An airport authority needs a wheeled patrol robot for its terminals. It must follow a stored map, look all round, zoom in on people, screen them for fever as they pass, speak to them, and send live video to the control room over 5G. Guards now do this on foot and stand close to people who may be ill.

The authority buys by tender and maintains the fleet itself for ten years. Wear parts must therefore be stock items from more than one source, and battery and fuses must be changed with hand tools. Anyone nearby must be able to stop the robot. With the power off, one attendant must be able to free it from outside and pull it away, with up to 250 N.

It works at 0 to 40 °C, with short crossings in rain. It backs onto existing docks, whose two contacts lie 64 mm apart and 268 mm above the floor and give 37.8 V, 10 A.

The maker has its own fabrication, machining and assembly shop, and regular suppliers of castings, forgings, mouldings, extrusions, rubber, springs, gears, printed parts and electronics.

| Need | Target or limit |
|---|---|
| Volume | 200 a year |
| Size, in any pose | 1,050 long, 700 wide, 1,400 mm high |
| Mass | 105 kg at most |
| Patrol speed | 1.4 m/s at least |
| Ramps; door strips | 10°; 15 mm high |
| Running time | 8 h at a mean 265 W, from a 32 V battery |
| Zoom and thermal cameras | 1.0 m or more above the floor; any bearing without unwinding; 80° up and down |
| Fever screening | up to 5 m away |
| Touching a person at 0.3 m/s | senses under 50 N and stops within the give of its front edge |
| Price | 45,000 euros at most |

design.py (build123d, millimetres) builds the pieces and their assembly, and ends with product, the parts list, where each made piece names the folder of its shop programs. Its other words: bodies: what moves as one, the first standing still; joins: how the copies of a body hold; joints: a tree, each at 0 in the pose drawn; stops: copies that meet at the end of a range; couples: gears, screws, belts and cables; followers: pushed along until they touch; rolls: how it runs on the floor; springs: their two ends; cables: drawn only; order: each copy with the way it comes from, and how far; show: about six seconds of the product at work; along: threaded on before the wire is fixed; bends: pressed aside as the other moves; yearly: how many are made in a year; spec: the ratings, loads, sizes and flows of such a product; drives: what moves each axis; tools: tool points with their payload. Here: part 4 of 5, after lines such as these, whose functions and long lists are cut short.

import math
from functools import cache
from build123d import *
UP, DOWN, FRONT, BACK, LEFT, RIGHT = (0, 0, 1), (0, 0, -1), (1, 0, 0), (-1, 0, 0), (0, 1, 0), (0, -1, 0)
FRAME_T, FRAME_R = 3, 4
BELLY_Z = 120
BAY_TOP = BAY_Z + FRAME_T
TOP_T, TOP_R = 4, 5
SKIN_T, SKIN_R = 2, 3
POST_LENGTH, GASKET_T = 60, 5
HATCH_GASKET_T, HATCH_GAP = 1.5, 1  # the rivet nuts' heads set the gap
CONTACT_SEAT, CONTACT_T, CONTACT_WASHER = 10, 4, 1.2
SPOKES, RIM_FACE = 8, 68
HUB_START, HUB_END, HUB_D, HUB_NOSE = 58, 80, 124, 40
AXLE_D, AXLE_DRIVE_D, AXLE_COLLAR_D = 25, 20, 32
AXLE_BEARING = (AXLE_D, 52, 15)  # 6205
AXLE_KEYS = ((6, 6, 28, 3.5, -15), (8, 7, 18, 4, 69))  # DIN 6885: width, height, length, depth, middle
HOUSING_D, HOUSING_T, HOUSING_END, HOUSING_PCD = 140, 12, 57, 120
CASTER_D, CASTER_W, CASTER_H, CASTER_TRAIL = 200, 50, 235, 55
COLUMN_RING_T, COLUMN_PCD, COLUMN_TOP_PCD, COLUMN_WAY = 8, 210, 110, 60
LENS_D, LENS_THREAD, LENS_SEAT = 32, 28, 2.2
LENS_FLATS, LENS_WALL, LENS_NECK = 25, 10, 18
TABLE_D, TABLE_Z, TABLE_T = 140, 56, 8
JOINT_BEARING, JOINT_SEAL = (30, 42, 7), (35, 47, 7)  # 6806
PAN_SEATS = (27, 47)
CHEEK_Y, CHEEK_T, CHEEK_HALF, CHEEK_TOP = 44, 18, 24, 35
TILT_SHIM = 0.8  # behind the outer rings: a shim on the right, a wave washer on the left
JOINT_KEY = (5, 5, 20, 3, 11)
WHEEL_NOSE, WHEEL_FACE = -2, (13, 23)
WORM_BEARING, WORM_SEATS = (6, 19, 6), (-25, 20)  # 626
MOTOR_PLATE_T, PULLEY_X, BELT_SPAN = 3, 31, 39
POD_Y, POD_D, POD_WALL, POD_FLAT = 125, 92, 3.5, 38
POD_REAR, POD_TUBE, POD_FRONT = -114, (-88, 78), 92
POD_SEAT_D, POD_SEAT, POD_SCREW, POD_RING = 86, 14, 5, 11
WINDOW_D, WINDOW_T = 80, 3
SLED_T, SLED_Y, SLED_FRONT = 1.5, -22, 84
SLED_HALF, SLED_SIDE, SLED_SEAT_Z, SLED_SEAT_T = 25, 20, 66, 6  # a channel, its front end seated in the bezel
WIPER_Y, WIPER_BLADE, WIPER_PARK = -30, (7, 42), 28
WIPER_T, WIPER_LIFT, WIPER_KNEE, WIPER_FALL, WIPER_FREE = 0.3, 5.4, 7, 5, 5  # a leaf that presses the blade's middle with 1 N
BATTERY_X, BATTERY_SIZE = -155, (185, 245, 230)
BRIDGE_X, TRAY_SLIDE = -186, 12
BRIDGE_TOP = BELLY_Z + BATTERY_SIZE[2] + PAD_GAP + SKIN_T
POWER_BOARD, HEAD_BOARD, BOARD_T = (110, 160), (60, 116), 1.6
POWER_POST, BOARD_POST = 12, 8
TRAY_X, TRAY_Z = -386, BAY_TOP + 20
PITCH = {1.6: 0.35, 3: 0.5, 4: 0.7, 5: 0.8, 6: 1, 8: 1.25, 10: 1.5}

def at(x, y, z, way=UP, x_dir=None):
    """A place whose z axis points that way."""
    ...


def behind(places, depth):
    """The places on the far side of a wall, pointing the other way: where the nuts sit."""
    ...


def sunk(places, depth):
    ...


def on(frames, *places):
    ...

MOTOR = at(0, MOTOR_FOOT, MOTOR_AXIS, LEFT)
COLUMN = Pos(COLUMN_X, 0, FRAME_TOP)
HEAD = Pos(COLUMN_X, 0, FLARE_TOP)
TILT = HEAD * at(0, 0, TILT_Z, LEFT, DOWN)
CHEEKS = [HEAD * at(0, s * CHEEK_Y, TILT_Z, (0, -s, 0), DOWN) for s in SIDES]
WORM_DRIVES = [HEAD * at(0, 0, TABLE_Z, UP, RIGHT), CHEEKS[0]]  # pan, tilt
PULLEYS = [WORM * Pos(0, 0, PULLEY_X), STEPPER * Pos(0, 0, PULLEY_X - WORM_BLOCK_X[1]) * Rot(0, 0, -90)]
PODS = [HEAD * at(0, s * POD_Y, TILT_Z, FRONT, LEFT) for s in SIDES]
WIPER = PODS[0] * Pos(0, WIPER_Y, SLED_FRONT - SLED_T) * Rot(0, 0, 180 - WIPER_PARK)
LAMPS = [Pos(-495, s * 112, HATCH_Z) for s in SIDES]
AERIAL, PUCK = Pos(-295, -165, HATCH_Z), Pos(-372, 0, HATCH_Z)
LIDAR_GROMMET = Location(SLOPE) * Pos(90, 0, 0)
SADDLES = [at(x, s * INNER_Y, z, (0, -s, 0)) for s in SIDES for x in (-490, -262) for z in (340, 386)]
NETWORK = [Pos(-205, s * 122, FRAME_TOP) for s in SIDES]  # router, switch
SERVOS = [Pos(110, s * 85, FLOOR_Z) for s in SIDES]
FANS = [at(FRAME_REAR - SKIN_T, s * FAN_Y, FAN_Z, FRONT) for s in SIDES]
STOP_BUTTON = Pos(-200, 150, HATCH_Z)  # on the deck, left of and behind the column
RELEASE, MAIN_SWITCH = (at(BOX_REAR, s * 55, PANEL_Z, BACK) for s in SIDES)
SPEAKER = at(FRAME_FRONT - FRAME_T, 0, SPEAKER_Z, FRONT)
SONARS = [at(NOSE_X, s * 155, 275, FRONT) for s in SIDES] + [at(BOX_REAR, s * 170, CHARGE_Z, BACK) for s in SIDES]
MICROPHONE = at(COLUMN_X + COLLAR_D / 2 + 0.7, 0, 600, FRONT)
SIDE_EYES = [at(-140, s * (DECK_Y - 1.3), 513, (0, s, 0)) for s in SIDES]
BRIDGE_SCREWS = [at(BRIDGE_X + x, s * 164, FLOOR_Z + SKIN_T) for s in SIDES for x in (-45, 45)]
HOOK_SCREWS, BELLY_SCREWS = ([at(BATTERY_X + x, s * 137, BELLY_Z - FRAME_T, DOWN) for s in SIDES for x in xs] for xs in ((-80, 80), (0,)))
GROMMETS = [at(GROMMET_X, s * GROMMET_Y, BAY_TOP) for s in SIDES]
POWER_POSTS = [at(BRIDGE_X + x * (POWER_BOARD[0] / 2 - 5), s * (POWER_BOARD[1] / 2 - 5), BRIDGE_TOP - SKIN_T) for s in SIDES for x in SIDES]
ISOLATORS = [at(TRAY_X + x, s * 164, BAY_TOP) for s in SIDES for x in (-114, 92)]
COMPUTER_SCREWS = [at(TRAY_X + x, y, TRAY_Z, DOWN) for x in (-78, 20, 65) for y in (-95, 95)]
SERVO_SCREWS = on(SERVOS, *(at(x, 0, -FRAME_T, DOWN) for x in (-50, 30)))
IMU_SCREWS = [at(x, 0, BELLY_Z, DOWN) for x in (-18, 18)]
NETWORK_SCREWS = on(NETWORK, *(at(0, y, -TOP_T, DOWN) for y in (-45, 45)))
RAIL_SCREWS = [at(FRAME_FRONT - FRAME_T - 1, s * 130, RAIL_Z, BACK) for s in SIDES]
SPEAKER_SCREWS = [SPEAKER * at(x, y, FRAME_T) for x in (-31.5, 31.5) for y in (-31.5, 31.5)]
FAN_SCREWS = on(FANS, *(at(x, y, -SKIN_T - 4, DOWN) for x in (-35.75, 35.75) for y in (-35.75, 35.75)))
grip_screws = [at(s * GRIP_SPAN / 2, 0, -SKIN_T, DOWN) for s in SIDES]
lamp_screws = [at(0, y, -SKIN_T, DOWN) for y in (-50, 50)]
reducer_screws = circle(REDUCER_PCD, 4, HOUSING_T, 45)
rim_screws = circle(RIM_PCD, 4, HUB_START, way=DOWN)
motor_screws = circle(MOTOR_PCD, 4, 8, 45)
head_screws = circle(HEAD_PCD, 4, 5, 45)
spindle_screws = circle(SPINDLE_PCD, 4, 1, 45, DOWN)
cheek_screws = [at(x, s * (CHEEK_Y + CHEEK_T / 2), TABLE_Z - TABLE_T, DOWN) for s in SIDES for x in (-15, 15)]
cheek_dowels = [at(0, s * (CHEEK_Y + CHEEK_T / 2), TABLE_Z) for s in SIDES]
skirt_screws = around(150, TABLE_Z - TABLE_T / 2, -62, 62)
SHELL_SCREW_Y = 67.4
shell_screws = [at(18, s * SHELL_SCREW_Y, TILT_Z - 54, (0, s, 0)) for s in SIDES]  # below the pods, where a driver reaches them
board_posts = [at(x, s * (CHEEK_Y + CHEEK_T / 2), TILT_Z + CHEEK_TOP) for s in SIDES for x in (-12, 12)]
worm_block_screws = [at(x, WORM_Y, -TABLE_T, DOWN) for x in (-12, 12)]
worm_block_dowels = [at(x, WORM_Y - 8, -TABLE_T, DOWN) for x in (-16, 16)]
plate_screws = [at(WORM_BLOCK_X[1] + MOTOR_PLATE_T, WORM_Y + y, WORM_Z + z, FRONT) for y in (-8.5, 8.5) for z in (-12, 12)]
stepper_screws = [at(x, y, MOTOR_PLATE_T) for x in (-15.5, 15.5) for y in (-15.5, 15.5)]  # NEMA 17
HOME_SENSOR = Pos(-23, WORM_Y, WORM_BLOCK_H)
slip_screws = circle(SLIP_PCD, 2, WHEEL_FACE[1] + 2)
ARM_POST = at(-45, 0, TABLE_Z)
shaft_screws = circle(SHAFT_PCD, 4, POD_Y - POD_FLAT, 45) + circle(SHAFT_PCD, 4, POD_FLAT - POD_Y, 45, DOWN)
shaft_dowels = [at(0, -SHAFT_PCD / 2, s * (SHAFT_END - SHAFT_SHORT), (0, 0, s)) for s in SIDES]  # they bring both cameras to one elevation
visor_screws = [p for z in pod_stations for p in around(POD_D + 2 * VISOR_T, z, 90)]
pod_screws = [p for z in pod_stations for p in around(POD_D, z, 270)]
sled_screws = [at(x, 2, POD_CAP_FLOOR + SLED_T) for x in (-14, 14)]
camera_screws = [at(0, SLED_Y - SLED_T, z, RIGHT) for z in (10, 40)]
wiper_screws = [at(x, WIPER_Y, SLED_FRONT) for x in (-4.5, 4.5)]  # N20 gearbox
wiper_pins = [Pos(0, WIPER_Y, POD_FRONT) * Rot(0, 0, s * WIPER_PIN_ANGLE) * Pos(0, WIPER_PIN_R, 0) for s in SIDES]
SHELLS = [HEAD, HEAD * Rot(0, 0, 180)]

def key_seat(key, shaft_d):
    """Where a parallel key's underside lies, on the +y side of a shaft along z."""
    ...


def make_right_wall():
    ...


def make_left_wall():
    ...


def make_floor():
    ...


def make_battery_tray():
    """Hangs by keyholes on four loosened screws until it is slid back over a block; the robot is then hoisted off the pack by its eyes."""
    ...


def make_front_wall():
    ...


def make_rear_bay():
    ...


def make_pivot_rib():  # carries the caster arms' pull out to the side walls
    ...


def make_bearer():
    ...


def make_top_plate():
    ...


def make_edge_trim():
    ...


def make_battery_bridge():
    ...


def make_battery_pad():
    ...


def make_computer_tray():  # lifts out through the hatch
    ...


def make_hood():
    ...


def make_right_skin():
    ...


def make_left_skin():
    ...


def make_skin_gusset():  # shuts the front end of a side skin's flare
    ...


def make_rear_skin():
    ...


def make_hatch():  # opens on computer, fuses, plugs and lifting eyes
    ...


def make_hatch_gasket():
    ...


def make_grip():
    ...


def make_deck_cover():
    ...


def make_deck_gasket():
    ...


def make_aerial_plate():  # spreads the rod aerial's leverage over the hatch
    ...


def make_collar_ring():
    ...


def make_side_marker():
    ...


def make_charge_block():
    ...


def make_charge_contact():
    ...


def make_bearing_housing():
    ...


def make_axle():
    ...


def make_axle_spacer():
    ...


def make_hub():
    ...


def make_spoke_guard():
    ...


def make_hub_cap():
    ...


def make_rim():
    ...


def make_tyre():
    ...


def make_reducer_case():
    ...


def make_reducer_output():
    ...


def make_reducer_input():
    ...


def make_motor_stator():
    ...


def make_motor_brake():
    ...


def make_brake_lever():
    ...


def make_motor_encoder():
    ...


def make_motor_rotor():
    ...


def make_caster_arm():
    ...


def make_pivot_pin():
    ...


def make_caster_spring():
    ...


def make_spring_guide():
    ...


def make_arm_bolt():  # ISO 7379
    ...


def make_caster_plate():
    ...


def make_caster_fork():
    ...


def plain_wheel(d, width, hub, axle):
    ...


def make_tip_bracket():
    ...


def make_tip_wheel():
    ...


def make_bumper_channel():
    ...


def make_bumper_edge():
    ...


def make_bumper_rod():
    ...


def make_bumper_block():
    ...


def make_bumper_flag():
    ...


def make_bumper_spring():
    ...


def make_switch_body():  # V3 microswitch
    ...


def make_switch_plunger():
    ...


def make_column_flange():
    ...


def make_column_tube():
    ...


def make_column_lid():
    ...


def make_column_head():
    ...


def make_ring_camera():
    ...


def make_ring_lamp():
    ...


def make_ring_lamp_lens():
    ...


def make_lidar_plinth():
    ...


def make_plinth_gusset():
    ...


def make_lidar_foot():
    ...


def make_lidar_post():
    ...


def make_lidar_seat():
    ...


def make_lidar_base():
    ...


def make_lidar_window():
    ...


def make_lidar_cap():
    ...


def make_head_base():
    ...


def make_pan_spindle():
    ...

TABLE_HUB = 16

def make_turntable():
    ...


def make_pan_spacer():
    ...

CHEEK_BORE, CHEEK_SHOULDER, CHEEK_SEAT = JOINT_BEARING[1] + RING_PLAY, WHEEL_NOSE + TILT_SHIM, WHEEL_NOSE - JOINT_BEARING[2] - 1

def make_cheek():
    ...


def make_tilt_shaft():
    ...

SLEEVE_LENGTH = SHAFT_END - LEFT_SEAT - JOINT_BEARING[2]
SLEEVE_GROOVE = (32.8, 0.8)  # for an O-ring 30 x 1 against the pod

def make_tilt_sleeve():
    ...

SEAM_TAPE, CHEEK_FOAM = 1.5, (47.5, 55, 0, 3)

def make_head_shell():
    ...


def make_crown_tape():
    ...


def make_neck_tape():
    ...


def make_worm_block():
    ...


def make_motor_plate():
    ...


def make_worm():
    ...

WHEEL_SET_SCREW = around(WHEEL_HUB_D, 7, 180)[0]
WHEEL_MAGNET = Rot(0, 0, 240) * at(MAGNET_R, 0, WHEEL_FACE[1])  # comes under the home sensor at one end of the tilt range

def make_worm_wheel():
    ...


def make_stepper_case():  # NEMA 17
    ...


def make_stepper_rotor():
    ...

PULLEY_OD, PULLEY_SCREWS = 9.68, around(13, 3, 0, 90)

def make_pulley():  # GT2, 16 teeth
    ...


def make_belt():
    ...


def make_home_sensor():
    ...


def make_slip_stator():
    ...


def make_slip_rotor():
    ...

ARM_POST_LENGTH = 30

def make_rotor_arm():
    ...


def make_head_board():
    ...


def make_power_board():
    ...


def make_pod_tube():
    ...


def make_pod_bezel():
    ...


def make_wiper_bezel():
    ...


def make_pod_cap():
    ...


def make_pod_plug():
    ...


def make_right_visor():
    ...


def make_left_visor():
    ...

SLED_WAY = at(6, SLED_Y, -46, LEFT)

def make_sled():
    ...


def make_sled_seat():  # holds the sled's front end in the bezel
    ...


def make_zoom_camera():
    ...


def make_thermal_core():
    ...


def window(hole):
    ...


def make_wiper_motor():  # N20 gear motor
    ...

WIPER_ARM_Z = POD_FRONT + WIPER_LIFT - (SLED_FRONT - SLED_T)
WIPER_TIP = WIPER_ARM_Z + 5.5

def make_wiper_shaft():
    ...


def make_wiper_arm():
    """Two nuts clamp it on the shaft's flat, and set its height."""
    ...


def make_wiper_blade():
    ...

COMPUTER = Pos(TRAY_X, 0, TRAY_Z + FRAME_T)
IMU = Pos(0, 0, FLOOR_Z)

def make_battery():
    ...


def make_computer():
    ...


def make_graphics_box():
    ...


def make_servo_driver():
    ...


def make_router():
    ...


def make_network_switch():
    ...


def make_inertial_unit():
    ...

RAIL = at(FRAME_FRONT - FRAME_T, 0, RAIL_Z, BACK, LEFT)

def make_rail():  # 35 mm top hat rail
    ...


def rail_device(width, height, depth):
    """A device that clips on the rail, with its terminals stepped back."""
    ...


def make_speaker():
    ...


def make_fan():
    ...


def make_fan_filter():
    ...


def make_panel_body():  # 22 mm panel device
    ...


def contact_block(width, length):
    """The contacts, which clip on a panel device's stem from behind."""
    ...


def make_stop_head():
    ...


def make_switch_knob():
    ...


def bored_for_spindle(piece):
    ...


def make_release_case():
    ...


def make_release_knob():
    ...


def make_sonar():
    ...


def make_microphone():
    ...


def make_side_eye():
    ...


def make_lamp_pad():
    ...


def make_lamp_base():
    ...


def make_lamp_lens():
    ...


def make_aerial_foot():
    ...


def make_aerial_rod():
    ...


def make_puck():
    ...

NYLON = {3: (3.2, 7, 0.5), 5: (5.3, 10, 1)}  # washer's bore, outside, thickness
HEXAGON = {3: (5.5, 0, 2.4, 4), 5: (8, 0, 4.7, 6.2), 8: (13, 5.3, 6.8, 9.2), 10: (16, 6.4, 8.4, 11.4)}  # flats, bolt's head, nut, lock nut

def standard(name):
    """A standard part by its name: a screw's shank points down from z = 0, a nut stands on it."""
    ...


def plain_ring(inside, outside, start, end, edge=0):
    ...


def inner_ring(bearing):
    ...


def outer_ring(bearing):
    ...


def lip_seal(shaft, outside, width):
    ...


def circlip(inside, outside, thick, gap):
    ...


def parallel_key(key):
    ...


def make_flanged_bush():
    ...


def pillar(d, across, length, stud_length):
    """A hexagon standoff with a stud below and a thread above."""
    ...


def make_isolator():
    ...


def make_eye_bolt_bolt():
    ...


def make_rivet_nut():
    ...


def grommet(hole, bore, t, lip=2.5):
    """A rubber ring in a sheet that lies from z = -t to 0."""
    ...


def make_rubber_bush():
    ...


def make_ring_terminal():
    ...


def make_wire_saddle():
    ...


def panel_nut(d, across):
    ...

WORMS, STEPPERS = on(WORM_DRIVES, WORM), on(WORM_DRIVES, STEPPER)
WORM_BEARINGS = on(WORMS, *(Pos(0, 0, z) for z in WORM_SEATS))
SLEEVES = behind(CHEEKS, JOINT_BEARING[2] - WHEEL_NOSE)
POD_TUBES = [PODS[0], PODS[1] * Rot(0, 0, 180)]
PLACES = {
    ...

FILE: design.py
    "Pod dowel": sunk(on([TILT], *shaft_dowels), 5.5),
    "Pan retaining ring": [HEAD * Pos(0, 0, PAN_SEATS[0] - 1.3)],
    "Pan seal": [HEAD * Pos(0, 0, TABLE_HUB + 0.5)],
    "Tilt seal": on(CHEEKS, Pos(0, 0, CHEEK_SEAT - JOINT_SEAL[2])),
    "Sleeve seal": sunk(SLEEVES, SLEEVE_GROOVE[1] / 2 - SLEEVE_LENGTH),
    "Cheek foam": behind(CHEEKS, CHEEK_T),

    "Crown tape": [HEAD],
    "Neck tape": SHELLS,
    "Slip ring stator": [WORM_DRIVES[0] * Pos(0, 0, WHEEL_FACE[1])],
    "Slip ring rotor": [HEAD * Pos(0, 0, TABLE_Z + WHEEL_FACE[1])],
    "Arm post": [HEAD * ARM_POST],
    "Board post": on([HEAD], *board_posts),
    "Head screw": on([HEAD], *head_screws),
    "Spindle screw": on([HEAD], *spindle_screws),
    "Cheek screw": on([HEAD], *cheek_screws),
    "Cheek dowel": sunk(on([HEAD], *cheek_dowels), 5.5),
    "Shell skirt screw": on(SHELLS, *skirt_screws),
    "Shell side screw": on(SHELLS, *shell_screws),
    "Shell spacer": sunk(on(SHELLS, *shell_screws), SHELL_SCREW_Y - CHEEK_Y - CHEEK_T),
    "Head board screw": sunk(on([HEAD], *board_posts), -BOARD_POST - BOARD_T),
    "Slip ring screw": on(WORM_DRIVES[:1], *slip_screws),
    "Rotor arm screw": sunk([HEAD * ARM_POST], -ARM_POST_LENGTH - SLED_T),
    # worm drives: pan first, then tilt
    "Worm block": WORM_DRIVES,
    "Motor plate": STEPPERS,
    "Worm": WORMS,
    "Worm wheel": WORM_DRIVES,
    "Worm inner ring": WORM_BEARINGS,
    "Worm outer ring": WORM_BEARINGS,
    "Wheel key": on(WORM_DRIVES, key_seat(JOINT_KEY, JOINT_BEARING[0])),
    "Wheel set screw": on(WORM_DRIVES, WHEEL_SET_SCREW),
    "Home magnet": sunk(on(WORM_DRIVES, WHEEL_MAGNET), 2),
    "Home sensor": on(WORM_DRIVES, HOME_SENSOR),
    "Stepper case": STEPPERS,
    "Stepper rotor": STEPPERS,
    "Worm pulley": on(WORM_DRIVES, PULLEYS[0]),
    "Motor pulley": on(WORM_DRIVES, PULLEYS[1]),
    "Belt": on(WORM_DRIVES, PULLEYS[0] * Pos(0, -BELT_SPAN / 2, 10.5) * Rot(0, 0, 90)),
    "Worm pulley screw": on(WORM_DRIVES, *on(PULLEYS[:1], *sunk(PULLEY_SCREWS[:1], 0.5), PULLEY_SCREWS[1])),
    "Motor pulley screw": on(WORM_DRIVES, *on(PULLEYS[1:], PULLEY_SCREWS[0], *sunk(PULLEY_SCREWS[1:], 0.5))),
    "Worm block screw": on(WORM_DRIVES, *worm_block_screws),
    "Worm block dowel": sunk(on(WORM_DRIVES, *worm_block_dowels), 14),
    "Motor plate screw": on(WORM_DRIVES, *plate_screws),
    "Stepper screw": on(STEPPERS, *stepper_screws),
    "Sensor screw": on(WORM_DRIVES, HOME_SENSOR * Pos(0, 0, 3)),
    # pods: right first, then left
    "Pod tube": POD_TUBES,
    "Wiper bezel": PODS[:1],
    "Pod bezel": PODS[1:],
    "Pod cap": PODS,
    "Right visor": PODS[:1],
    "Left visor": PODS[1:],
    "Sled": PODS,
    "Sled seat": on(PODS, Pos(0, 0, SLED_SEAT_Z)),
    "Sled grommet": [PODS[0] * SLED_WAY],
    "Wiper arm": [WIPER * Pos(0, 0, WIPER_ARM_Z)],
    "Zoom camera": PODS[:1],
    "Thermal core": PODS[1:],
    "Glass window": PODS[:1],
    "Germanium window": PODS[1:],
    "Wiper motor": [WIPER * Rot(0, 0, WIPER_PARK - 180)],
    "Wiper shaft": [WIPER],
    "Wiper nut": [WIPER * Pos(0, 0, WIPER_ARM_Z + WIPER_T)],
    "Wiper back nut": [WIPER * Pos(0, 0, WIPER_ARM_Z - HEXAGON[3][2])],
    "Wiper stop": sunk(on(PODS[:1], *wiper_pins), 5),
    "Wiper blade": [WIPER * Pos(0, 0, WIPER_ARM_Z)],
    "Wiper seal": on(PODS[:1], Pos(0, WIPER_Y, POD_FRONT - WINDOW_T)),
    "Pod seal": on(PODS, Pos(0, 0, POD_TUBE[0] + POD_RING), Pos(0, 0, POD_TUBE[1] - POD_RING)),
    "Pod plug": on(POD_TUBES, at(-POD_FLAT, 0, 0, BACK)),
    "Shaft screw": on([TILT], *shaft_screws),
    "Visor washer": on(PODS, *visor_screws),
    "Visor screw": sunk(on(PODS, *visor_screws), -NYLON[3][2]),
    "Pod screw": on(PODS, *pod_screws),
    "Sled screw": on(PODS, *sled_screws),
    "Camera screw": on(PODS, *camera_screws),
    "Wiper motor screw": on(PODS[:1], *wiper_screws),
    # electrics
    "Power board": [Pos(BRIDGE_X, 0, BRIDGE_TOP + POWER_POST - SKIN_T)],
    "Battery": [Pos(BATTERY_X, 0, BELLY_Z)],
    "Computer": [COMPUTER],
    "Graphics box": [COMPUTER],
    "Servo driver": SERVOS,
    "Router": NETWORK[:1],
    "Network switch": NETWORK[1:],
    "Inertial unit": [IMU],
    "Rail": [RAIL],
    "Head fuse": [RAIL * Pos(111, 0, 0)],
    "Contactor": [RAIL * Pos(-56, 0, 0)],
    "Safety relay": [RAIL * Pos(-19, 0, 0)],
    "Converter 24 V": [RAIL * Pos(21, 0, 0)],
    "Converter 12 V": [RAIL * Pos(75, 0, 0)],
    "Speaker": [SPEAKER],
    "Fan": FANS,
    "Fan filter": sunk(FANS, SKIN_T),
    "Stop button": [STOP_BUTTON],
    "Stop button head": [STOP_BUTTON],
    "Main switch": [MAIN_SWITCH],
    "Main switch knob": [MAIN_SWITCH],
    "Stop contacts": [STOP_BUTTON],
    "Main contacts": [MAIN_SWITCH],
    "Brake release": [RELEASE],
    "Release knob": [RELEASE],
    "Release case": [RELEASE],
    "Panel nut": behind([RELEASE, MAIN_SWITCH], SKIN_T),
    "Stop button nut": behind([STOP_BUTTON], SKIN_T),
    "Sonar": SONARS,
    "Microphone": [MICROPHONE],
    "Side eye": SIDE_EYES,
    "Lamp pad": LAMPS,
    "Blue lamp base": LAMPS[:1],
    "Blue lens": LAMPS[:1],
    "Red lamp base": LAMPS[1:],
    "Red lens": LAMPS[1:],
    "Aerial foot": [AERIAL],
    "Aerial rod": [AERIAL],
    "Satellite aerial": [PUCK],
    "Aerial washer": behind([PUCK], SKIN_T),
    "Aerial nut": behind([AERIAL, PUCK], SKIN_T + 3),
    "Bay grommet": GROMMETS,
    "Hood grommet": [LIDAR_GROMMET],
    "Top grommet": [COLUMN],
    "Wire saddle": SADDLES,
    "Isolator": ISOLATORS,
    "Power post": POWER_POSTS,
    "Power board screw": sunk(POWER_POSTS, -POWER_POST - BOARD_T),
    "Bridge screw": BRIDGE_SCREWS,
    "Belly screw": BELLY_SCREWS,
    "Hook screw": HOOK_SCREWS,
    "Isolator screw": behind(ISOLATORS, FRAME_T),
    "Tray screw": sunk(ISOLATORS, BAY_TOP - TRAY_Z - FRAME_T),
    "Computer screw": COMPUTER_SCREWS,
    "Floor screw": SERVO_SCREWS + IMU_SCREWS,
    "Network screw": NETWORK_SCREWS,
    "Rail screw": RAIL_SCREWS,
    "Speaker screw": SPEAKER_SCREWS,
    "Speaker nut": behind(SPEAKER_SCREWS, FRAME_T + 2),
    "Fan screw": FAN_SCREWS,
    "Lamp screw": on(LAMPS, *lamp_screws),
}

STANDARD = {
    "Floor nut": "CLINCH M5", "Wall nut": "CLINCH M5", "Marker nut": "CLINCH M4", "Rail nut": "CLINCH M5", "Bay nut": "CLINCH M5", "Skin screw": "ISO7380 M5x10",
    "Skirt screw": "ISO7380 M5x10", "Rear screw": "ISO7380 M5x10", "Hood screw": "ISO7380 M5x10", "Nose screw": "ISO7380 M5x10", "Deck washer": "NYLON M5",
    "Deck screw": "ISO7380 M5x12", "Marker screw": "ISO7380 M4x12", "Rear skin nut": "CLINCH M4", "Hatch screw": "ISO7380 M4x12", "Charge block screw": "ISO4762 M4x12",
    "Contact screw": "ISO10642 M5x30", "Contact nut": "ISO4032 M5", "Terminal nut": "ISO10511 M5", "Axle nut": "ISO4035 M16x1.5", "Housing screw": "ISO4762 M8x14",
    "Reducer screw": "ISO4762 M6x25", "Motor screw": "ISO4762 M4x16", "Rim screw": "ISO4762 M8x20", "Arm nut": "ISO10511 M8", "Caster bolt": "ISO4017 M10x20",
    "Caster nut": "ISO10511 M10", "Block screw": "ISO4762 M5x12", "Switch screw": "ISO4762 M3x16", "Flag screw": "ISO4762 M6x12", "Channel screw": "ISO7380 M5x12",
    "Column screw": "ISO4762 M8x12", "Column head screw": "ISO4762 M6x16", "Lidar dowel": "ISO2338 4x10", "Post screw": "ISO4026 M4x4", "Sleeve seal": "ORING 30x1",
    "Head screw": "ISO4762 M6x16", "Spindle screw": "ISO4762 M5x14", "Cheek screw": "ISO4762 M5x16", "Cheek dowel": "ISO2338 4x12", "Shell skirt screw": "ISO7380 M3x10",
    "Shell side screw": "ISO7380 M3x10", "Head board screw": "ISO4762 M3x6", "Slip ring screw": "ISO4762 M3x6", "Rotor arm screw": "ISO4762 M3x6",
    "Wheel set screw": "ISO4026 M4x8", "Home magnet": "MAGNET 4x2", "Worm pulley screw": "ISO4026 M3x4", "Motor pulley screw": "ISO4026 M3x4",
    "Worm block screw": "ISO4762 M4x14", "Motor plate screw": "ISO4762 M3x8", "Stepper screw": "ISO4762 M3x6", "Sensor screw": "ISO4762 M3x6", "Wiper nut": "ISO10511 M3",
    "Pod seal": "ORING 83x1.5", "Shaft screw": "ISO4762 M4x12", "Visor washer": "NYLON M3", "Visor screw": "ISO7380 M3x8", "Pod screw": "ISO7380 M3x6",
    "Sled screw": "ISO4762 M3x6", "Camera screw": "ISO4762 M3x6", "Wiper motor screw": "ISO4762 M1.6x4", "Aerial washer": "ISO7089 M16", "Aerial nut": "ISO4035 M16x1.5",
    "Power post": "STANDOFF M3x12", "Power board screw": "ISO4762 M3x6", "Bridge screw": "ISO7380 M5x10", "Belly screw": "ISO7380 M5x10", "Isolator screw": "ISO7380 M6x8",
    "Tray screw": "ISO7380 M6x8", "Computer screw": "ISO4762 M4x10", "Floor screw": "ISO7380 M4x10", "Network screw": "ISO4762 M4x10", "Rail screw": "ISO7380 M5x8",
    "Speaker screw": "ISO7380 M3x10", "Speaker nut": "ISO10511 M3", "Fan screw": "TAPPING 4.8x16", "Lamp screw": "ISO4762 M4x12",
    "Top plate dowel": "ISO2338 5x12", "Top plate screw": "ISO10642 M5x12", "Eye nut": "ISO4032 M8", "Grip screw": "ISO7380 M6x12", "Hook screw": "ISO7380 M5x12",
    "Anti-tip screw": "ISO7380 M6x10", "Anti-tip nut": "CLINCH M6", "Plinth nut": "CLINCH M4", "Lidar foot screw": "ISO7380 M4x8", "Clocking screw": "ISO7380 M4x10",
    "Tilt dog": "ISO2338 5x24", "Tilt stop": "ISO2338 4x14", "Pod dowel": "ISO2338 3x10", "Worm block dowel": "ISO2338 3x14", "Wiper back nut": "ISO4032 M3", "Wiper stop": "ISO2338 2x8",
}


def placed(name, piece=None):
    return [place * (piece or standard(STANDARD[name])) for place in PLACES[name]]


if __name__ == "__main__":
    assembly = Compound(children=[
        *placed("Floor", make_floor()),  # Floor
        *placed("Right wall", make_right_wall()),  # Right wall
        *placed("Left wall", make_left_wall()),  # Left wall
        *placed("Front wall", make_front_wall()),  # Front wall
        *placed("Rear bay", make_rear_bay()),  # Rear bay
        *placed("Pivot rib", make_pivot_rib()),  # Pivot rib
        *placed("Bearer", make_bearer()),  # Bearer
        *placed("Top plate", make_top_plate()),  # Top plate
        *placed("Top plate dowel"),  # Top plate dowel
        *placed("Top plate screw"),  # Top plate screw
        *placed("Edge trim", make_edge_trim()),  # Edge trim
        *placed("Lifting eye", make_eye_bolt_bolt()),  # Lifting eye
        *placed("Eye nut"),  # Eye nut
        *placed("Battery bridge", make_battery_bridge()),  # Battery bridge
        *placed("Battery tray", make_battery_tray()),  # Battery tray
        *placed("Battery pad", make_battery_pad()),  # Battery pad
        *placed("Computer tray", make_computer_tray()),  # Computer tray
        *placed("Floor nut"),  # Floor nut
        *placed("Wall nut"),  # Wall nut
        *placed("Marker nut"),  # Marker nut
        *placed("Rail nut"),  # Rail nut
        *placed("Bay nut"),  # Bay nut
        *placed("Hood", make_hood()),  # Hood
        *placed("Right skin", make_right_skin()),  # Right skin
        *placed("Left skin", make_left_skin()),  # Left skin
        *placed("Skin gusset", make_skin_gusset()),  # Skin gusset
        *placed("Rear skin", make_rear_skin()),  # Rear skin
        *placed("Hatch", make_hatch()),  # Hatch
        *placed("Hatch gasket", make_hatch_gasket()),  # Hatch gasket
        *placed("Hatch nut", make_rivet_nut()),  # Hatch nut
        *placed("Grip", make_grip()),  # Grip
        *placed("Grip screw"),  # Grip screw
        *placed("Deck cover", make_deck_cover()),  # Deck cover
        *placed("Deck gasket", make_deck_gasket()),  # Deck gasket
        *placed("Aerial plate", make_aerial_plate()),  # Aerial plate
        *placed("Collar ring", make_collar_ring()),  # Collar ring
        *placed("Side marker", make_side_marker()),  # Side marker
        *placed("Charge block", make_charge_block()),  # Charge block
        *placed("Charge contact", make_charge_contact()),  # Charge contact
        *placed("Deck post", pillar(5, 8, POST_LENGTH, 8)),  # Deck post
        *placed("Skin screw"),  # Skin screw
        *placed("Skirt screw"),  # Skirt screw
        *placed("Rear screw"),  # Rear screw
        *placed("Hood screw"),  # Hood screw
        *placed("Nose screw"),  # Nose screw
        *placed("Deck washer"),  # Deck washer
        *placed("Deck screw"),  # Deck screw
        *placed("Marker screw"),  # Marker screw
        *placed("Rear skin nut"),  # Rear skin nut
        *placed("Hatch screw"),  # Hatch screw
        *placed("Charge block screw"),  # Charge block screw
        *placed("Contact screw"),  # Contact screw
        *placed("Contact sleeve", plain_ring(5.3, 10, 0, CONTACT_SEAT, 0.2)),  # Contact sleeve
        *placed("Contact washer", plain_ring(5.3, 15, 0, CONTACT_WASHER)),  # Contact washer
        *placed("Contact nut"),  # Contact nut
        *placed("Contact terminal", make_ring_terminal()),  # Contact terminal
        *placed("Terminal nut"),  # Terminal nut
        *placed("Frame terminal", make_ring_terminal()),  # Frame terminal
        *placed("Bearing housing", make_bearing_housing()),  # Bearing housing
        *placed("Axle", make_axle()),  # Axle
        *placed("Axle spacer", make_axle_spacer()),  # Axle spacer
        *placed("Hub", make_hub()),  # Hub
        *placed("Spoke guard", make_spoke_guard()),  # Spoke guard
        *placed("Hub cap", make_hub_cap()),  # Hub cap
        *placed("Rim", make_rim()),  # Rim
        *placed("Tyre", make_tyre()),  # Tyre
        *placed("Axle inner ring", inner_ring(AXLE_BEARING)),  # Axle inner ring
        *placed("Axle outer ring", outer_ring(AXLE_BEARING)),  # Axle outer ring
        *placed("Housing circlip", circlip(46, 55, 2, 9)),  # Housing circlip
        *placed("Axle circlip", circlip(23.9, 31, 1.2, 3)),  # Axle circlip
        *placed("Axle seal", lip_seal(AXLE_COLLAR_D, AXLE_BEARING[1], 7)),  # Axle seal
        *placed("Reducer key", parallel_key(AXLE_KEYS[0])),  # Reducer key
        *placed("Hub key", parallel_key(AXLE_KEYS[1])),  # Hub key
        *placed("Axle washer", plain_ring(17, 35, 0, 5, 0.3)),  # Axle washer
        *placed("Axle nut"),  # Axle nut
        *placed("Reducer case", make_reducer_case()),  # Reducer case
        *placed("Reducer output", make_reducer_output()),  # Reducer output
        *placed("Reducer input", make_reducer_input()),  # Reducer input
        *placed("Motor stator", make_motor_stator()),  # Motor stator
        *placed("Motor brake", make_motor_brake()),  # Motor brake
        *placed("Brake lever", make_brake_lever()),  # Brake lever
        *placed("Motor encoder", make_motor_encoder()),  # Motor encoder
        *placed("Motor rotor", make_motor_rotor()),  # Motor rotor
        *placed("Housing screw"),  # Housing screw
        *placed("Reducer screw"),  # Reducer screw
        *placed("Motor screw"),  # Motor screw
        *placed("Rim screw"),  # Rim screw
        *placed("Caster arm", make_caster_arm()),  # Caster arm
        *placed("Pivot pin", make_pivot_pin()),  # Pivot pin
        *placed("Caster spring", make_caster_spring()),  # Caster spring
        *placed("Spring guide", make_spring_guide()),  # Spring guide
        *placed("Arm bush", make_flanged_bush()),  # Arm bush
        *placed("Pin circlip", circlip(11.5, 16, 1, 2)),  # Pin circlip
        *placed("Arm bolt", make_arm_bolt()),  # Arm bolt
        *placed("Arm nut"),  # Arm nut
        *placed("Caster plate", make_caster_plate()),  # Caster plate
        *placed("Caster fork", make_caster_fork()),  # Caster fork
        *placed("Caster wheel", plain_wheel(CASTER_D, CASTER_W, 58, 12)),  # Caster wheel
        *placed("Caster bolt"),  # Caster bolt
        *placed("Caster nut"),  # Caster nut
        *placed("Anti-tip fork", make_tip_bracket()),  # Anti-tip fork
        *placed("Anti-tip wheel", make_tip_wheel()),  # Anti-tip wheel
        *placed("Anti-tip screw"),  # Anti-tip screw
        *placed("Anti-tip nut"),  # Anti-tip nut
        *placed("Bumper channel", make_bumper_channel()),  # Bumper channel
        *placed("Bumper edge", make_bumper_edge()),  # Bumper edge
        *placed("Bumper rod", make_bumper_rod()),  # Bumper rod
        *placed("Bumper block", make_bumper_block()),  # Bumper block
        *placed("Bumper flag", make_bumper_flag()),  # Bumper flag
        *placed("Bumper spring", make_bumper_spring()),  # Bumper spring
        *placed("Rod bush", make_flanged_bush()),  # Rod bush
        *placed("Bumper switch", make_switch_body()),  # Bumper switch
        *placed("Switch plunger", make_switch_plunger()),  # Switch plunger
        *placed("Block screw"),  # Block screw
        *placed("Switch screw"),  # Switch screw
        *placed("Flag screw"),  # Flag screw
        *placed("Channel bush", make_rubber_bush()),  # Channel bush
        *placed("Channel washer", plain_ring(5.3, 15, 0, 1.2)),  # Channel washer
        *placed("Channel screw"),  # Channel screw
        *placed("Column flange", make_column_flange()),  # Column flange
        *placed("Column tube", make_column_tube()),  # Column tube
        *placed("Column lid", make_column_lid()),  # Column lid
        *placed("Column head", make_column_head()),  # Column head
        *placed("Ring camera", make_ring_camera()),  # Ring camera
        *placed("Ring lamp", make_ring_lamp()),  # Ring lamp
        *placed("Ring lamp lens", make_ring_lamp_lens()),  # Ring lamp lens
        *placed("Barrel nut", panel_nut(LENS_THREAD, 32)),  # Barrel nut
        *placed("Column screw"),  # Column screw
        *placed("Column head screw"),  # Column head screw
        *placed("Lidar plinth", make_lidar_plinth()),  # Lidar plinth
        *placed("Plinth gusset", make_plinth_gusset()),  # Plinth gusset
        *placed("Plinth nut"),  # Plinth nut
        *placed("Lidar foot", make_lidar_foot()),  # Lidar foot
        *placed("Lidar foot screw"),  # Lidar foot screw
        *placed("Lidar post", make_lidar_post()),  # Lidar post
        *placed("Lidar seat", make_lidar_seat()),  # Lidar seat
        *placed("Lidar base", make_lidar_base()),  # Lidar base
        *placed("Lidar window", make_lidar_window()),  # Lidar window
        *placed("Lidar cap", make_lidar_cap()),  # Lidar cap
        *placed("Lidar screw", standard("UNC 6.35x16")),  # Lidar screw
        *placed("Lidar dowel"),  # Lidar dowel
        *placed("Post screw"),  # Post screw
        *placed("Clocking screw"),  # Clocking screw
        *placed("Head base", make_head_base()),  # Head base
        *placed("Pan spindle", make_pan_spindle()),  # Pan spindle
        *placed("Turntable", make_turntable()),  # Turntable
        *placed("Pan spacer", make_pan_spacer()),  # Pan spacer
        *placed("Cheek", make_cheek()),  # Cheek
        *placed("Tilt shaft", make_tilt_shaft()),  # Tilt shaft
        *placed("Tilt sleeve", make_tilt_sleeve()),  # Tilt sleeve
        *placed("Head shell", make_head_shell()),  # Head shell
        *placed("Rotor arm", make_rotor_arm()),  # Rotor arm
        *placed("Head board", make_head_board()),  # Head board
        *placed("Pan inner ring", inner_ring(JOINT_BEARING)),  # Pan inner ring
        *placed("Pan outer ring", outer_ring(JOINT_BEARING)),  # Pan outer ring
        *placed("Tilt inner ring", inner_ring(JOINT_BEARING)),  # Tilt inner ring
        *placed("Tilt outer ring", outer_ring(JOINT_BEARING)),  # Tilt outer ring
        *placed("Tilt shim", plain_ring(38, 41.8, 0, TILT_SHIM)),  # Tilt shim
        *placed("Tilt wave washer", plain_ring(37, 41.6, 0, TILT_SHIM)),  # Tilt wave washer
        *placed("Tilt dog"),  # Tilt dog
        *placed("Tilt stop"),  # Tilt stop
        *placed("Pod dowel"),  # Pod dowel
        *placed("Pan retaining ring", circlip(39, 44.5, 1.3, 4)),  # Pan retaining ring
        *placed("Pan seal", lip_seal(*JOINT_SEAL)),  # Pan seal
        *placed("Tilt seal", lip_seal(*JOINT_SEAL)),  # Tilt seal
        *placed("Sleeve seal"),  # Sleeve seal
        *placed("Cheek foam", plain_ring(*CHEEK_FOAM)),  # Cheek foam
        *placed("Crown tape", make_crown_tape()),  # Crown tape
        *placed("Neck tape", make_neck_tape()),  # Neck tape
        *placed("Slip ring stator", make_slip_stator()),  # Slip ring stator
        *placed("Slip ring rotor", make_slip_rotor()),  # Slip ring rotor
        *placed("Arm post", pillar(3, 5.5, ARM_POST_LENGTH, 6)),  # Arm post
        *placed("Board post", pillar(3, 5.5, BOARD_POST, 5)),  # Board post
        *placed("Head screw"),  # Head screw
        *placed("Spindle screw"),  # Spindle screw
        *placed("Cheek screw"),  # Cheek screw
        *placed("Cheek dowel"),  # Cheek dowel
        *placed("Shell skirt screw"),  # Shell skirt screw
        *placed("Shell side screw"),  # Shell side screw
        *placed("Shell spacer", plain_ring(3.2, 7, 0, 2)),  # Shell spacer
        *placed("Head board screw"),  # Head board screw
        *placed("Slip ring screw"),  # Slip ring screw
        *placed("Rotor arm screw"),  # Rotor arm screw
        *placed("Worm block", make_worm_block()),  # Worm block
        *placed("Motor plate", make_motor_plate()),  # Motor plate
        *placed("Worm", make_worm()),  # Worm
        *placed("Worm wheel", make_worm_wheel()),  # Worm wheel
        *placed("Worm inner ring", inner_ring(WORM_BEARING)),  # Worm inner ring
        *placed("Worm outer ring", outer_ring(WORM_BEARING)),  # Worm outer ring
        *placed("Wheel key", parallel_key(JOINT_KEY)),  # Wheel key
        *placed("Wheel set screw"),  # Wheel set screw
        *placed("Home magnet"),  # Home magnet
        *placed("Home sensor", make_home_sensor()),  # Home sensor
        *placed("Stepper case", make_stepper_case()),  # Stepper case
        *placed("Stepper rotor", make_stepper_rotor()),  # Stepper rotor
        *placed("Worm pulley", make_pulley()),  # Worm pulley
        *placed("Motor pulley", make_pulley()),  # Motor pulley
        *placed("Belt", make_belt()),  # Belt
        *placed("Worm pulley screw"),  # Worm pulley screw
        *placed("Motor pulley screw"),  # Motor pulley screw
        *placed("Worm block screw"),  # Worm block screw
        *placed("Worm block dowel"),  # Worm block dowel
        *placed("Motor plate screw"),  # Motor plate screw
        *placed("Stepper screw"),  # Stepper screw
        *placed("Sensor screw"),  # Sensor screw
        *placed("Pod tube", make_pod_tube()),  # Pod tube
        *placed("Wiper bezel", make_wiper_bezel()),  # Wiper bezel
        *placed("Pod bezel", make_pod_bezel()),  # Pod bezel
        *placed("Pod cap", make_pod_cap()),  # Pod cap
        *placed("Right visor", make_right_visor()),  # Right visor
        *placed("Left visor", make_left_visor()),  # Left visor
        *placed("Sled", make_sled()),  # Sled
        *placed("Sled seat", make_sled_seat()),  # Sled seat
        *placed("Sled grommet", grommet(10, 5, SLED_T)),  # Sled grommet
        *placed("Wiper arm", make_wiper_arm()),  # Wiper arm
        *placed("Zoom camera", make_zoom_camera()),  # Zoom camera
        *placed("Thermal core", make_thermal_core()),  # Thermal core
        *placed("Glass window", window(6)),  # Glass window
        *placed("Germanium window", window(0)),  # Germanium window
        *placed("Wiper motor", make_wiper_motor()),  # Wiper motor
        *placed("Wiper shaft", make_wiper_shaft()),  # Wiper shaft
        *placed("Wiper nut"),  # Wiper nut
        *placed("Wiper back nut"),  # Wiper back nut
        *placed("Wiper stop"),  # Wiper stop
        *placed("Wiper blade", make_wiper_blade()),  # Wiper blade
        *placed("Wiper seal", plain_ring(2.9, 6.5, 0, WINDOW_T, 0.3)),  # Wiper seal
        *placed("Pod seal"),  # Pod seal
        *placed("Pod plug", make_pod_plug()),  # Pod plug
        *placed("Shaft screw"),  # Shaft screw
        *placed("Visor washer"),  # Visor washer
        *placed("Visor screw"),  # Visor screw
        *placed("Pod screw"),  # Pod screw
        *placed("Sled screw"),  # Sled screw
        *placed("Camera screw"),  # Camera screw
        *placed("Wiper motor screw"),  # Wiper motor screw
        *placed("Power board", make_power_board()),  # Power board
        *placed("Battery", make_battery()),  # Battery
        *placed("Computer", make_computer()),  # Computer
        *placed("Graphics box", make_graphics_box()),  # Graphics box
        *placed("Servo driver", make_servo_driver()),  # Servo driver
        *placed("Router", make_router()),  # Router
        *placed("Network switch", make_network_switch()),  # Network switch
        *placed("Inertial unit", make_inertial_unit()),  # Inertial unit
        *placed("Rail", make_rail()),  # Rail
        *placed("Head fuse", rail_device(18, 78, 65)),  # Head fuse
        *placed("Contactor", rail_device(45, 78, 90)),  # Contactor
        *placed("Safety relay", rail_device(22.5, 99, 100)),  # Safety relay
        *placed("Converter 24 V", rail_device(52, 90, 70)),  # Converter 24 V
        *placed("Converter 12 V", rail_device(52, 90, 55)),  # Converter 12 V
        *placed("Speaker", make_speaker()),  # Speaker
        *placed("Fan", make_fan()),  # Fan
        *placed("Fan filter", make_fan_filter()),  # Fan filter
        *placed("Stop button", make_panel_body()),  # Stop button
        *placed("Stop button head", make_stop_head()),  # Stop button head
        *placed("Main switch", make_panel_body()),  # Main switch
        *placed("Main switch knob", make_switch_knob()),  # Main switch knob
        *placed("Stop contacts", contact_block(20, 38)),  # Stop contacts
        *placed("Main contacts", contact_block(42, 50)),  # Main contacts
        *placed("Panel nut", panel_nut(22, 27)),  # Panel nut
        *placed("Stop button nut", panel_nut(22, 27)),  # Stop button nut
        *placed("Brake release", bored_for_spindle(make_panel_body())),  # Brake release
        *placed("Release knob", make_release_knob()),  # Release knob
        *placed("Release case", make_release_case()),  # Release case
        *placed("Sonar", make_sonar()),  # Sonar
        *placed("Microphone", make_microphone()),  # Microphone
        *placed("Side eye", make_side_eye()),  # Side eye
        *placed("Lamp pad", make_lamp_pad()),  # Lamp pad
        *placed("Blue lamp base", make_lamp_base()),  # Blue lamp base
        *placed("Blue lens", make_lamp_lens()),  # Blue lens
        *placed("Red lamp base", make_lamp_base()),  # Red lamp base
        *placed("Red lens", make_lamp_lens()),  # Red lens
        *placed("Aerial foot", make_aerial_foot()),  # Aerial foot
        *placed("Aerial rod", make_aerial_rod()),  # Aerial rod
        *placed("Satellite aerial", make_puck()),  # Satellite aerial
        *placed("Aerial washer"),  # Aerial washer
        *placed("Aerial nut"),  # Aerial nut
        *placed("Bay grommet", grommet(20, 15, FRAME_T)),  # Bay grommet
        *placed("Hood grommet", grommet(20, 4, SKIN_T)),  # Hood grommet
        *placed("Top grommet", grommet(COLUMN_WAY + 6, COLUMN_WAY, TOP_T, 3)),  # Top grommet
        *placed("Wire saddle", make_wire_saddle()),  # Wire saddle
        *placed("Isolator", make_isolator()),  # Isolator
        *placed("Power post"),  # Power post
        *placed("Power board screw"),  # Power board screw
        *placed("Bridge screw"),  # Bridge screw
        *placed("Belly screw"),  # Belly screw
        *placed("Hook screw"),  # Hook screw
        *placed("Isolator screw"),  # Isolator screw
        *placed("Tray screw"),  # Tray screw
        *placed("Computer screw"),  # Computer screw
        *placed("Floor screw"),  # Floor screw
        *placed("Network screw"),  # Network screw
        *placed("Rail screw"),  # Rail screw
        *placed("Speaker screw"),  # Speaker screw
        *placed("Speaker nut"),  # Speaker nut
        *placed("Fan screw"),  # Fan screw
        *placed("Lamp screw"),  # Lamp screw
    ])


# ================================================================ product

SHEET, BAR, EXTRUSION, CASTING = "aluminium 5052-H32", "aluminium 6061-T6", "aluminium 6063-T6", "aluminium A356"
WHITE, BLACK, RUBBER, YELLOW_ZINC = "white paint", "black paint", "black rubber", "#c9a227 paint"
WHEEL_UNIT = "scooter wheel 10 x 2.15, cast, with tubeless tyre 90/90-10"
REDUCER = "right-angle planetary reducer size 80, 40:1, hollow output, 110 N m"
SERVO_MOTOR = "brushless servo motor 32 V 250 W 3000 rpm with 24 V spring brake of 0.6 N m, release lever and 1024-line encoder"
STEPPER_MOTOR = "stepper motor NEMA 17 x 34, 1.3 A, 0.28 N m"
WIPER_MOTOR = "gear motor N20 12 V 298:1 with two-channel Hall encoder and a long M3 shaft"
CASTER = "swivel castor 200 x 50, plate 140 x 110, rubber tyre"
TIP_CASTOR = "fixed castor, rubber 50 x 18, plate 60 x 60, 40 kg"
MICROSWITCH = "microswitch V3 250 V 5 A"
INFRARED_LAMP = "infrared LED lamp 12 V 1 W in an M28 barrel with two flats"
LIDAR_UNIT = "16-line lidar 12 V 8 W"

SLIP_RING = "capsule slip ring, 12 ways: 24 V 2 A and Ethernet"
STOP_UNIT, SWITCH_UNIT = "emergency stop button 22 mm with two break contacts, twist to release", "rotary main switch 22 mm 48 V 40 A, its knob a key that pulls off"
RELEASE_UNIT = "quarter-turn cable actuator 22 mm with detent, break contact and two Bowden cables, its knob a key that pulls off"
BLUE_STROBE, RED_STROBE = "blue LED strobe lamp 12 V 5 W", "red LED strobe lamp 12 V 5 W"
AERIAL_UNIT = "5G aerial, glass fibre, M16 stud"


def xyz(vector):
    return [round(v, 3) + 0.0 for v in vector]


def axis_of(place, way=UP):
    """A direction of a place's own frame, in the product's."""
    return xyz((place * Pos(way)).position - place.position)


def made(folder, material, finish):
    return {"folder": folder, "material": material, "finish": finish}


def bought(name, finish, grams, material=None, **more):
    return {"bought": name, "finish": finish, "grams": grams, **({"material": material} if material else {}), **more}


def male(d, length, pitch=None):
    return [{"male": True, "d": d, "pitch": pitch or PITCH[d], "from": [0, 0, 0], "to": [0, 0, -length]}]


def female(places, d, depth):
    return [{"male": False, "d": d, "pitch": PITCH[d], "from": xyz(p.position), "to": xyz((p * Pos(0, 0, -depth)).position)} for p in places]


def feet_threads(screws):
    return female([at(p.position.X, p.position.Y, 0, DOWN) for p in screws], 4, 8)


def pillar_entry(d, length, stud_length):
    return bought(f"hexagon standoff M{d} x {length}, male and female", "nickel", round(0.017 * d * d * length, 1), "brass C360", threads=male(d, stud_length) + female([at(0, 0, length)], d, 2 * d))


def grommet_entry(size, grams):
    return bought(f"rubber grommet {size} (hole, bore, panel)", RUBBER, grams, "rubber EPDM", flexible=True)


def panel_nut_entry(d, grams):
    return bought(f"panel nut M{d} x 1.5", "black plastic", grams, "PA6", threads=[{"male": False, "d": d, "pitch": 1.5, "from": [0, 0, 0], "to": [0, 0, 6]}])


BUSH = bought("flanged plain bush 12 x 14 x 9", "dark grey plastic", 0.8, "acetal (POM)")
AXLE_RING = bought("deep groove ball bearing 6205-2RS C3, 25 x 52 x 15", "steel", 65, "bearing steel 100Cr6")  # C3, as both rings sit tight
JOINT_RING = bought("deep groove ball bearing 6806-2RS, 30 x 42 x 7", "steel", 12, "bearing steel 100Cr6")
JOINT_LIP = bought("shaft seal 35 x 47 x 7 NBR", RUBBER, 9, "rubber NBR")
PULLEY = bought("timing pulley GT2, 16 teeth, bore 5", "aluminium", 4, BAR, threads=female(PULLEY_SCREWS, 3, 4))
TERMINAL = bought("insulated ring lug M5 for 2.5 mm2", "blue plastic", 0.9, "copper")
TAPE = bought("foam tape 3 x 1.5, self-adhesive", RUBBER, 0.1, "foam")
BARREL_THREAD = [{"male": True, "d": LENS_THREAD, "pitch": 1.5, "from": [0, 0, -LENS_SEAT], "to": [0, 0, -LENS_NECK]}]
PANEL_THREAD = male(22, 13, 1.5)
WIPER_THREAD = [{"male": True, "d": 3, "pitch": PITCH[3], "from": [0, 0, WIPER_ARM_Z - 4], "to": [0, 0, WIPER_TIP]}]
LAMP_THREADS = female(sunk(lamp_screws, SKIN_T), 4, 12)
CAMERA_THREADS = female(sunk(camera_screws, SLED_T), 3, 6)

PIECES = {
    "Floor": made("floor", SHEET, BLACK),
    "Right wall": made("right_wall", SHEET, BLACK),
    "Left wall": made("left_wall", SHEET, BLACK),
    "Front wall": made("front_wall", SHEET, BLACK),
    "Rear bay": made("rear_bay", SHEET, BLACK),
    "Pivot rib": made("pivot_rib", SHEET, BLACK),
    "Top plate": made("top_plate", SHEET, BLACK),
    "Bearer": made("bearer", BAR, BLACK),
    "Edge trim": bought("rubber edge trim for a 4 mm panel, cut to 400", RUBBER, 10, "rubber EPDM", flexible=True),
    "Lifting eye": bought("eye bolt DIN580 M8, 140 kg, steel C15E, zinc-plated", "zinc steel", 47, threads=male(8, 13)),
    "Battery bridge": made("battery_bridge", SHEET, "aluminium"),
    "Battery tray": made("battery_tray", SHEET, BLACK),
    "Battery pad": made("battery_pad", "foam", RUBBER),
    "Computer tray": made("computer_tray", SHEET, "aluminium"),
    "Hood": made("hood", SHEET, WHITE),
    "Right skin": made("right_skin", SHEET, WHITE),
    "Left skin": made("left_skin", SHEET, WHITE),
    "Skin gusset": made("skin_gusset", SHEET, WHITE),
    "Rear skin": made("rear_skin", SHEET, WHITE),
    "Hatch": made("hatch", SHEET, WHITE),
    "Hatch gasket": bought("foam tape 15 x 1.5, self-adhesive, cut to 1600 and punched", "light grey plastic", 5.2, "foam"),
    "Hatch nut": bought("closed rivet nut M4, flat head", "aluminium", 0.8, SHEET, threads=female([at(0, 0, HATCH_GAP)], 4, 13 + HATCH_GAP)),
    "Grip": bought("bow handle 120, aluminium, tapped M6", BLACK, 95, EXTRUSION, threads=female(sunk(grip_screws, SKIN_T), 6, 12)),
    "Deck cover": made("deck_cover", "ASA", "white plastic"),
    "Deck gasket": bought("foam tape 6 x 5, self-adhesive, cut to 2300", "light grey plastic", 10.1, "foam"),
    "Aerial plate": made("aerial_plate", SHEET, "aluminium"),
    "Collar ring": made("collar_ring", "rubber EPDM", RUBBER),
    "Side marker": made("side_marker", "acrylic", "#c0281e plastic"),
    "Charge block": made("charge_block", "acetal (POM)", "black plastic"),
    "Charge contact": made("charge_contact", "copper", "nickel"),
    "Contact sleeve": bought("brass spacer sleeve 5.3 x 10 x 10", "nickel", 4.8, "brass C360"),
    "Contact washer": bought("large washer ISO 7093 5.3 x 15 x 1.2, brass", "nickel", 1.6, "brass C260"),
    "Deck post": pillar_entry(5, POST_LENGTH, 8),
    "Contact terminal": TERMINAL,
    "Frame terminal": TERMINAL,
    "Bearing housing": made("bearing_housing", BAR, "aluminium"),
    "Axle": made("axle", "steel C45", "zinc steel"),
    "Axle spacer": made("axle_spacer", BAR, "aluminium"),
    "Hub": made("hub", "steel C45", "zinc steel"),
    "Spoke guard": made("spoke_guard", SHEET, BLACK),
    "Hub cap": made("hub_cap", BAR, "aluminium"),
    "Rim": bought(WHEEL_UNIT, "aluminium", 1500, "aluminium A356", threads=female(sunk(rim_screws, RIM_FACE - HUB_START), 8, 11)),
    "Tyre": bought(WHEEL_UNIT, RUBBER, 2600, "rubber"),
    "Axle inner ring": AXLE_RING,
    "Axle outer ring": AXLE_RING,
    "Housing circlip": bought("internal circlip DIN 472 52 x 2", "blackened steel", 8, "spring steel", flexible=True),
    "Axle circlip": bought("external circlip DIN 471 25 x 1.2", "blackened steel", 2, "spring steel", flexible=True),
    "Axle seal": bought("shaft seal 32 x 52 x 7 NBR", RUBBER, 14, "rubber NBR"),
    "Reducer key": bought("parallel key DIN 6885 A 6 x 6 x 28", "steel", 8, "steel C45"),
    "Hub key": bought("parallel key DIN 6885 A 8 x 7 x 18", "steel", 8, "steel C45"),
    "Axle washer": bought("hardened washer DIN 6340 17 x 35 x 5", "blackened steel", 29, "steel C45"),
    "Reducer case": bought(REDUCER, "aluminium", 1900, threads=female(sunk(reducer_screws, HOUSING_T + FRAME_T), 6, 12) + female(on([MOTOR], *sunk(motor_screws, 8)), 4, 10)),
    "Reducer output": bought(REDUCER, "steel", 650),
    "Reducer input": bought(REDUCER, "steel", 150),
    "Motor stator": bought(SERVO_MOTOR, BLACK, 750),
    "Motor brake": bought(SERVO_MOTOR, BLACK, 400),
    "Brake lever": bought(SERVO_MOTOR, "zinc steel", 8),
    "Motor encoder": bought(SERVO_MOTOR, "black plastic", 80),
    "Motor rotor": bought(SERVO_MOTOR, "steel", 370),
    "Caster arm": made("caster_arm", "mild steel S235", BLACK),
    "Pivot pin": made("pivot_pin", "stainless steel 303", "stainless steel"),
    "Caster spring": made("caster_spring", "spring steel", "zinc steel"),
    "Spring guide": made("spring_guide", "acetal (POM)", "black plastic"),
    "Arm bush": BUSH,
    "Pin circlip": bought("external circlip DIN 471 12 x 1", "blackened steel", 0.5, "spring steel", flexible=True),
    "Arm bolt": bought("shoulder screw ISO 7379 10 x 60 M8", "blackened steel", 52, "alloy steel 42CrMo4", threads=male(8, 13)),
    "Caster plate": bought(CASTER, YELLOW_ZINC, 720),
    "Caster fork": bought(CASTER, YELLOW_ZINC, 1080),
    "Caster wheel": bought(CASTER, RUBBER, 1300, "rubber"),
    "Anti-tip fork": bought(TIP_CASTOR, "zinc steel", 101),
    "Anti-tip wheel": bought(TIP_CASTOR, RUBBER, 36, "rubber"),
    "Bumper channel": made("bumper_channel", EXTRUSION, "aluminium"),
    "Bumper edge": made("bumper_edge", "rubber EPDM", RUBBER),
    "Bumper rod": made("bumper_rod", "stainless steel 303", "stainless steel"),
    "Bumper block": made("bumper_block", BAR, "aluminium"),
    "Bumper flag": made("bumper_flag", SHEET, "aluminium"),
    "Bumper spring": made("bumper_spring", "stainless steel 304", "stainless steel"),
    "Rod bush": BUSH,
    "Bumper switch": bought(MICROSWITCH, "black plastic", 6),
    "Switch plunger": bought(MICROSWITCH, "red plastic", 0.2),
    "Channel bush": bought("rubber top hat bush 8 x 12, flange 16 x 2", RUBBER, 0.5, "rubber EPDM"),
    "Channel washer": bought("large washer ISO 7093 5.3 x 15 x 1.2", "stainless steel", 1.5, "stainless steel 304"),
    "Column flange": made("column_flange", BAR, WHITE),
    "Column tube": made("column_tube", BAR, WHITE),
    "Column lid": made("column_lid", BAR, WHITE),
    "Column head": made("column_head", CASTING, WHITE),
    "Ring camera": bought("wide-angle network camera 12 V 2 W in an M28 barrel with two flats", "black plastic", 45, threads=BARREL_THREAD),
    "Ring lamp": bought(INFRARED_LAMP, "black plastic", 35, threads=BARREL_THREAD),
    "Ring lamp lens": bought(INFRARED_LAMP, "light grey plastic", 1),
    "Barrel nut": panel_nut_entry(LENS_THREAD, 2),
    "Lidar plinth": made("lidar_plinth", SHEET, WHITE),
    "Plinth gusset": made("plinth_gusset", SHEET, WHITE),
    "Lidar foot": made("lidar_foot", SHEET, WHITE),
    "Lidar post": made("lidar_post", BAR, WHITE),
    "Lidar seat": made("lidar_seat", BAR, WHITE),
    "Lidar base": bought(LIDAR_UNIT, "light grey paint", 250, threads=[{"male": False, "d": 6.35, "pitch": 1.27, "from": [0, 0, 0], "to": [0, 0, 10]}]),
    "Lidar window": bought(LIDAR_UNIT, "black plastic", 430),
    "Lidar cap": bought(LIDAR_UNIT, "aluminium", 150),
    "Lidar screw": bought("socket cap screw 1/4-20 x 5/8", "stainless steel", 6, "stainless steel 304", threads=male(6.35, 16, 1.27)),
    "Head base": made("head_base", CASTING, WHITE),
    "Pan spindle": made("pan_spindle", "stainless steel 303", "stainless steel"),
    "Turntable": made("turntable", BAR, "aluminium"),
    "Pan spacer": made("pan_spacer", BAR, "aluminium"),
    "Cheek": made("cheek", BAR, "aluminium"),
    "Tilt shaft": made("tilt_shaft", "aluminium 7075-T6", "aluminium"),
    "Tilt sleeve": made("tilt_sleeve", "stainless steel 303", "stainless steel"),
    "Head shell": made("head_shell", "ASA", "white plastic"),
    "Rotor arm": made("rotor_arm", "stainless steel 304", "stainless steel"),
    "Head board": made("head_board", "FR4", "green plastic"),
    "Pan inner ring": JOINT_RING,
    "Pan outer ring": JOINT_RING,
    "Tilt inner ring": JOINT_RING,
    "Tilt outer ring": JOINT_RING,
    "Tilt shim": bought("shim ring 38 x 41.8 x 0.8", "steel", 1.5, "steel DC01"),
    "Tilt wave washer": bought("wave washer for a 42 bore, free height 2.5, 80 N at 0.8", "blackened steel", 1, "spring steel", flexible=True),
    "Pan retaining ring": bought("internal circlip, spiral, for a 42 bore", "stainless steel", 3, "spring steel", flexible=True),
    "Pan seal": JOINT_LIP,
    "Tilt seal": JOINT_LIP,
    "Cheek foam": bought("foam ring 47.5 x 55 x 3, self-adhesive", RUBBER, 0.4, "foam"),
    "Crown tape": TAPE,
    "Neck tape": TAPE,
    "Slip ring stator": bought(SLIP_RING, "black plastic", 14),
    "Slip ring rotor": bought(SLIP_RING, "brass", 6),
    "Arm post": pillar_entry(3, ARM_POST_LENGTH, 6),
    "Board post": pillar_entry(3, BOARD_POST, 5),
    "Shell spacer": bought("nylon spacer 3.2 x 7 x 2, self-adhesive", "white plastic", 0.1, "PA6"),
    "Worm block": made("worm_block", BAR, "aluminium"),
    "Motor plate": made("motor_plate", SHEET, "aluminium"),
    "Worm": made("worm", "steel C45", "steel"),
    "Worm wheel": made("worm_wheel", "phosphor bronze", "bronze"),
    "Worm inner ring": {"bought": "BEARING 626"},
    "Worm outer ring": {"bought": "BEARING 626"},
    "Wheel key": bought("parallel key DIN 6885 A 5 x 5 x 20", "steel", 4, "steel C45"),
    "Home sensor": bought("Hall switch 4.5-24 V, open collector, potted, with a screw tab", "black plastic", 3),
    "Stepper case": bought(STEPPER_MOTOR, BLACK, 180, threads=female(sunk(stepper_screws, MOTOR_PLATE_T), 3, 4.5)),
    "Stepper rotor": bought(STEPPER_MOTOR, "steel", 50),
    "Worm pulley": PULLEY,
    "Motor pulley": PULLEY,
    "Belt": bought("timing belt GT2 110 x 6", RUBBER, 1, "rubber"),
    "Pod tube": made("pod_tube", EXTRUSION, WHITE),
    "Pod bezel": made("pod_bezel", BAR, WHITE),
    "Wiper bezel": made("wiper_bezel", BAR, WHITE),
    "Pod cap": made("pod_cap", BAR, WHITE),
    "Right visor": made("right_visor", SHEET, WHITE),
    "Left visor": made("left_visor", SHEET, WHITE),
    "Sled": made("sled", SHEET, "aluminium"),
    "Sled seat": made("sled_seat", "rubber EPDM", RUBBER),
    "Sled grommet": grommet_entry("10 x 5 x 1.5", 0.7),
    "Wiper arm": {**made("wiper_arm", "stainless spring steel 301", "stainless steel"), "flexible": True},
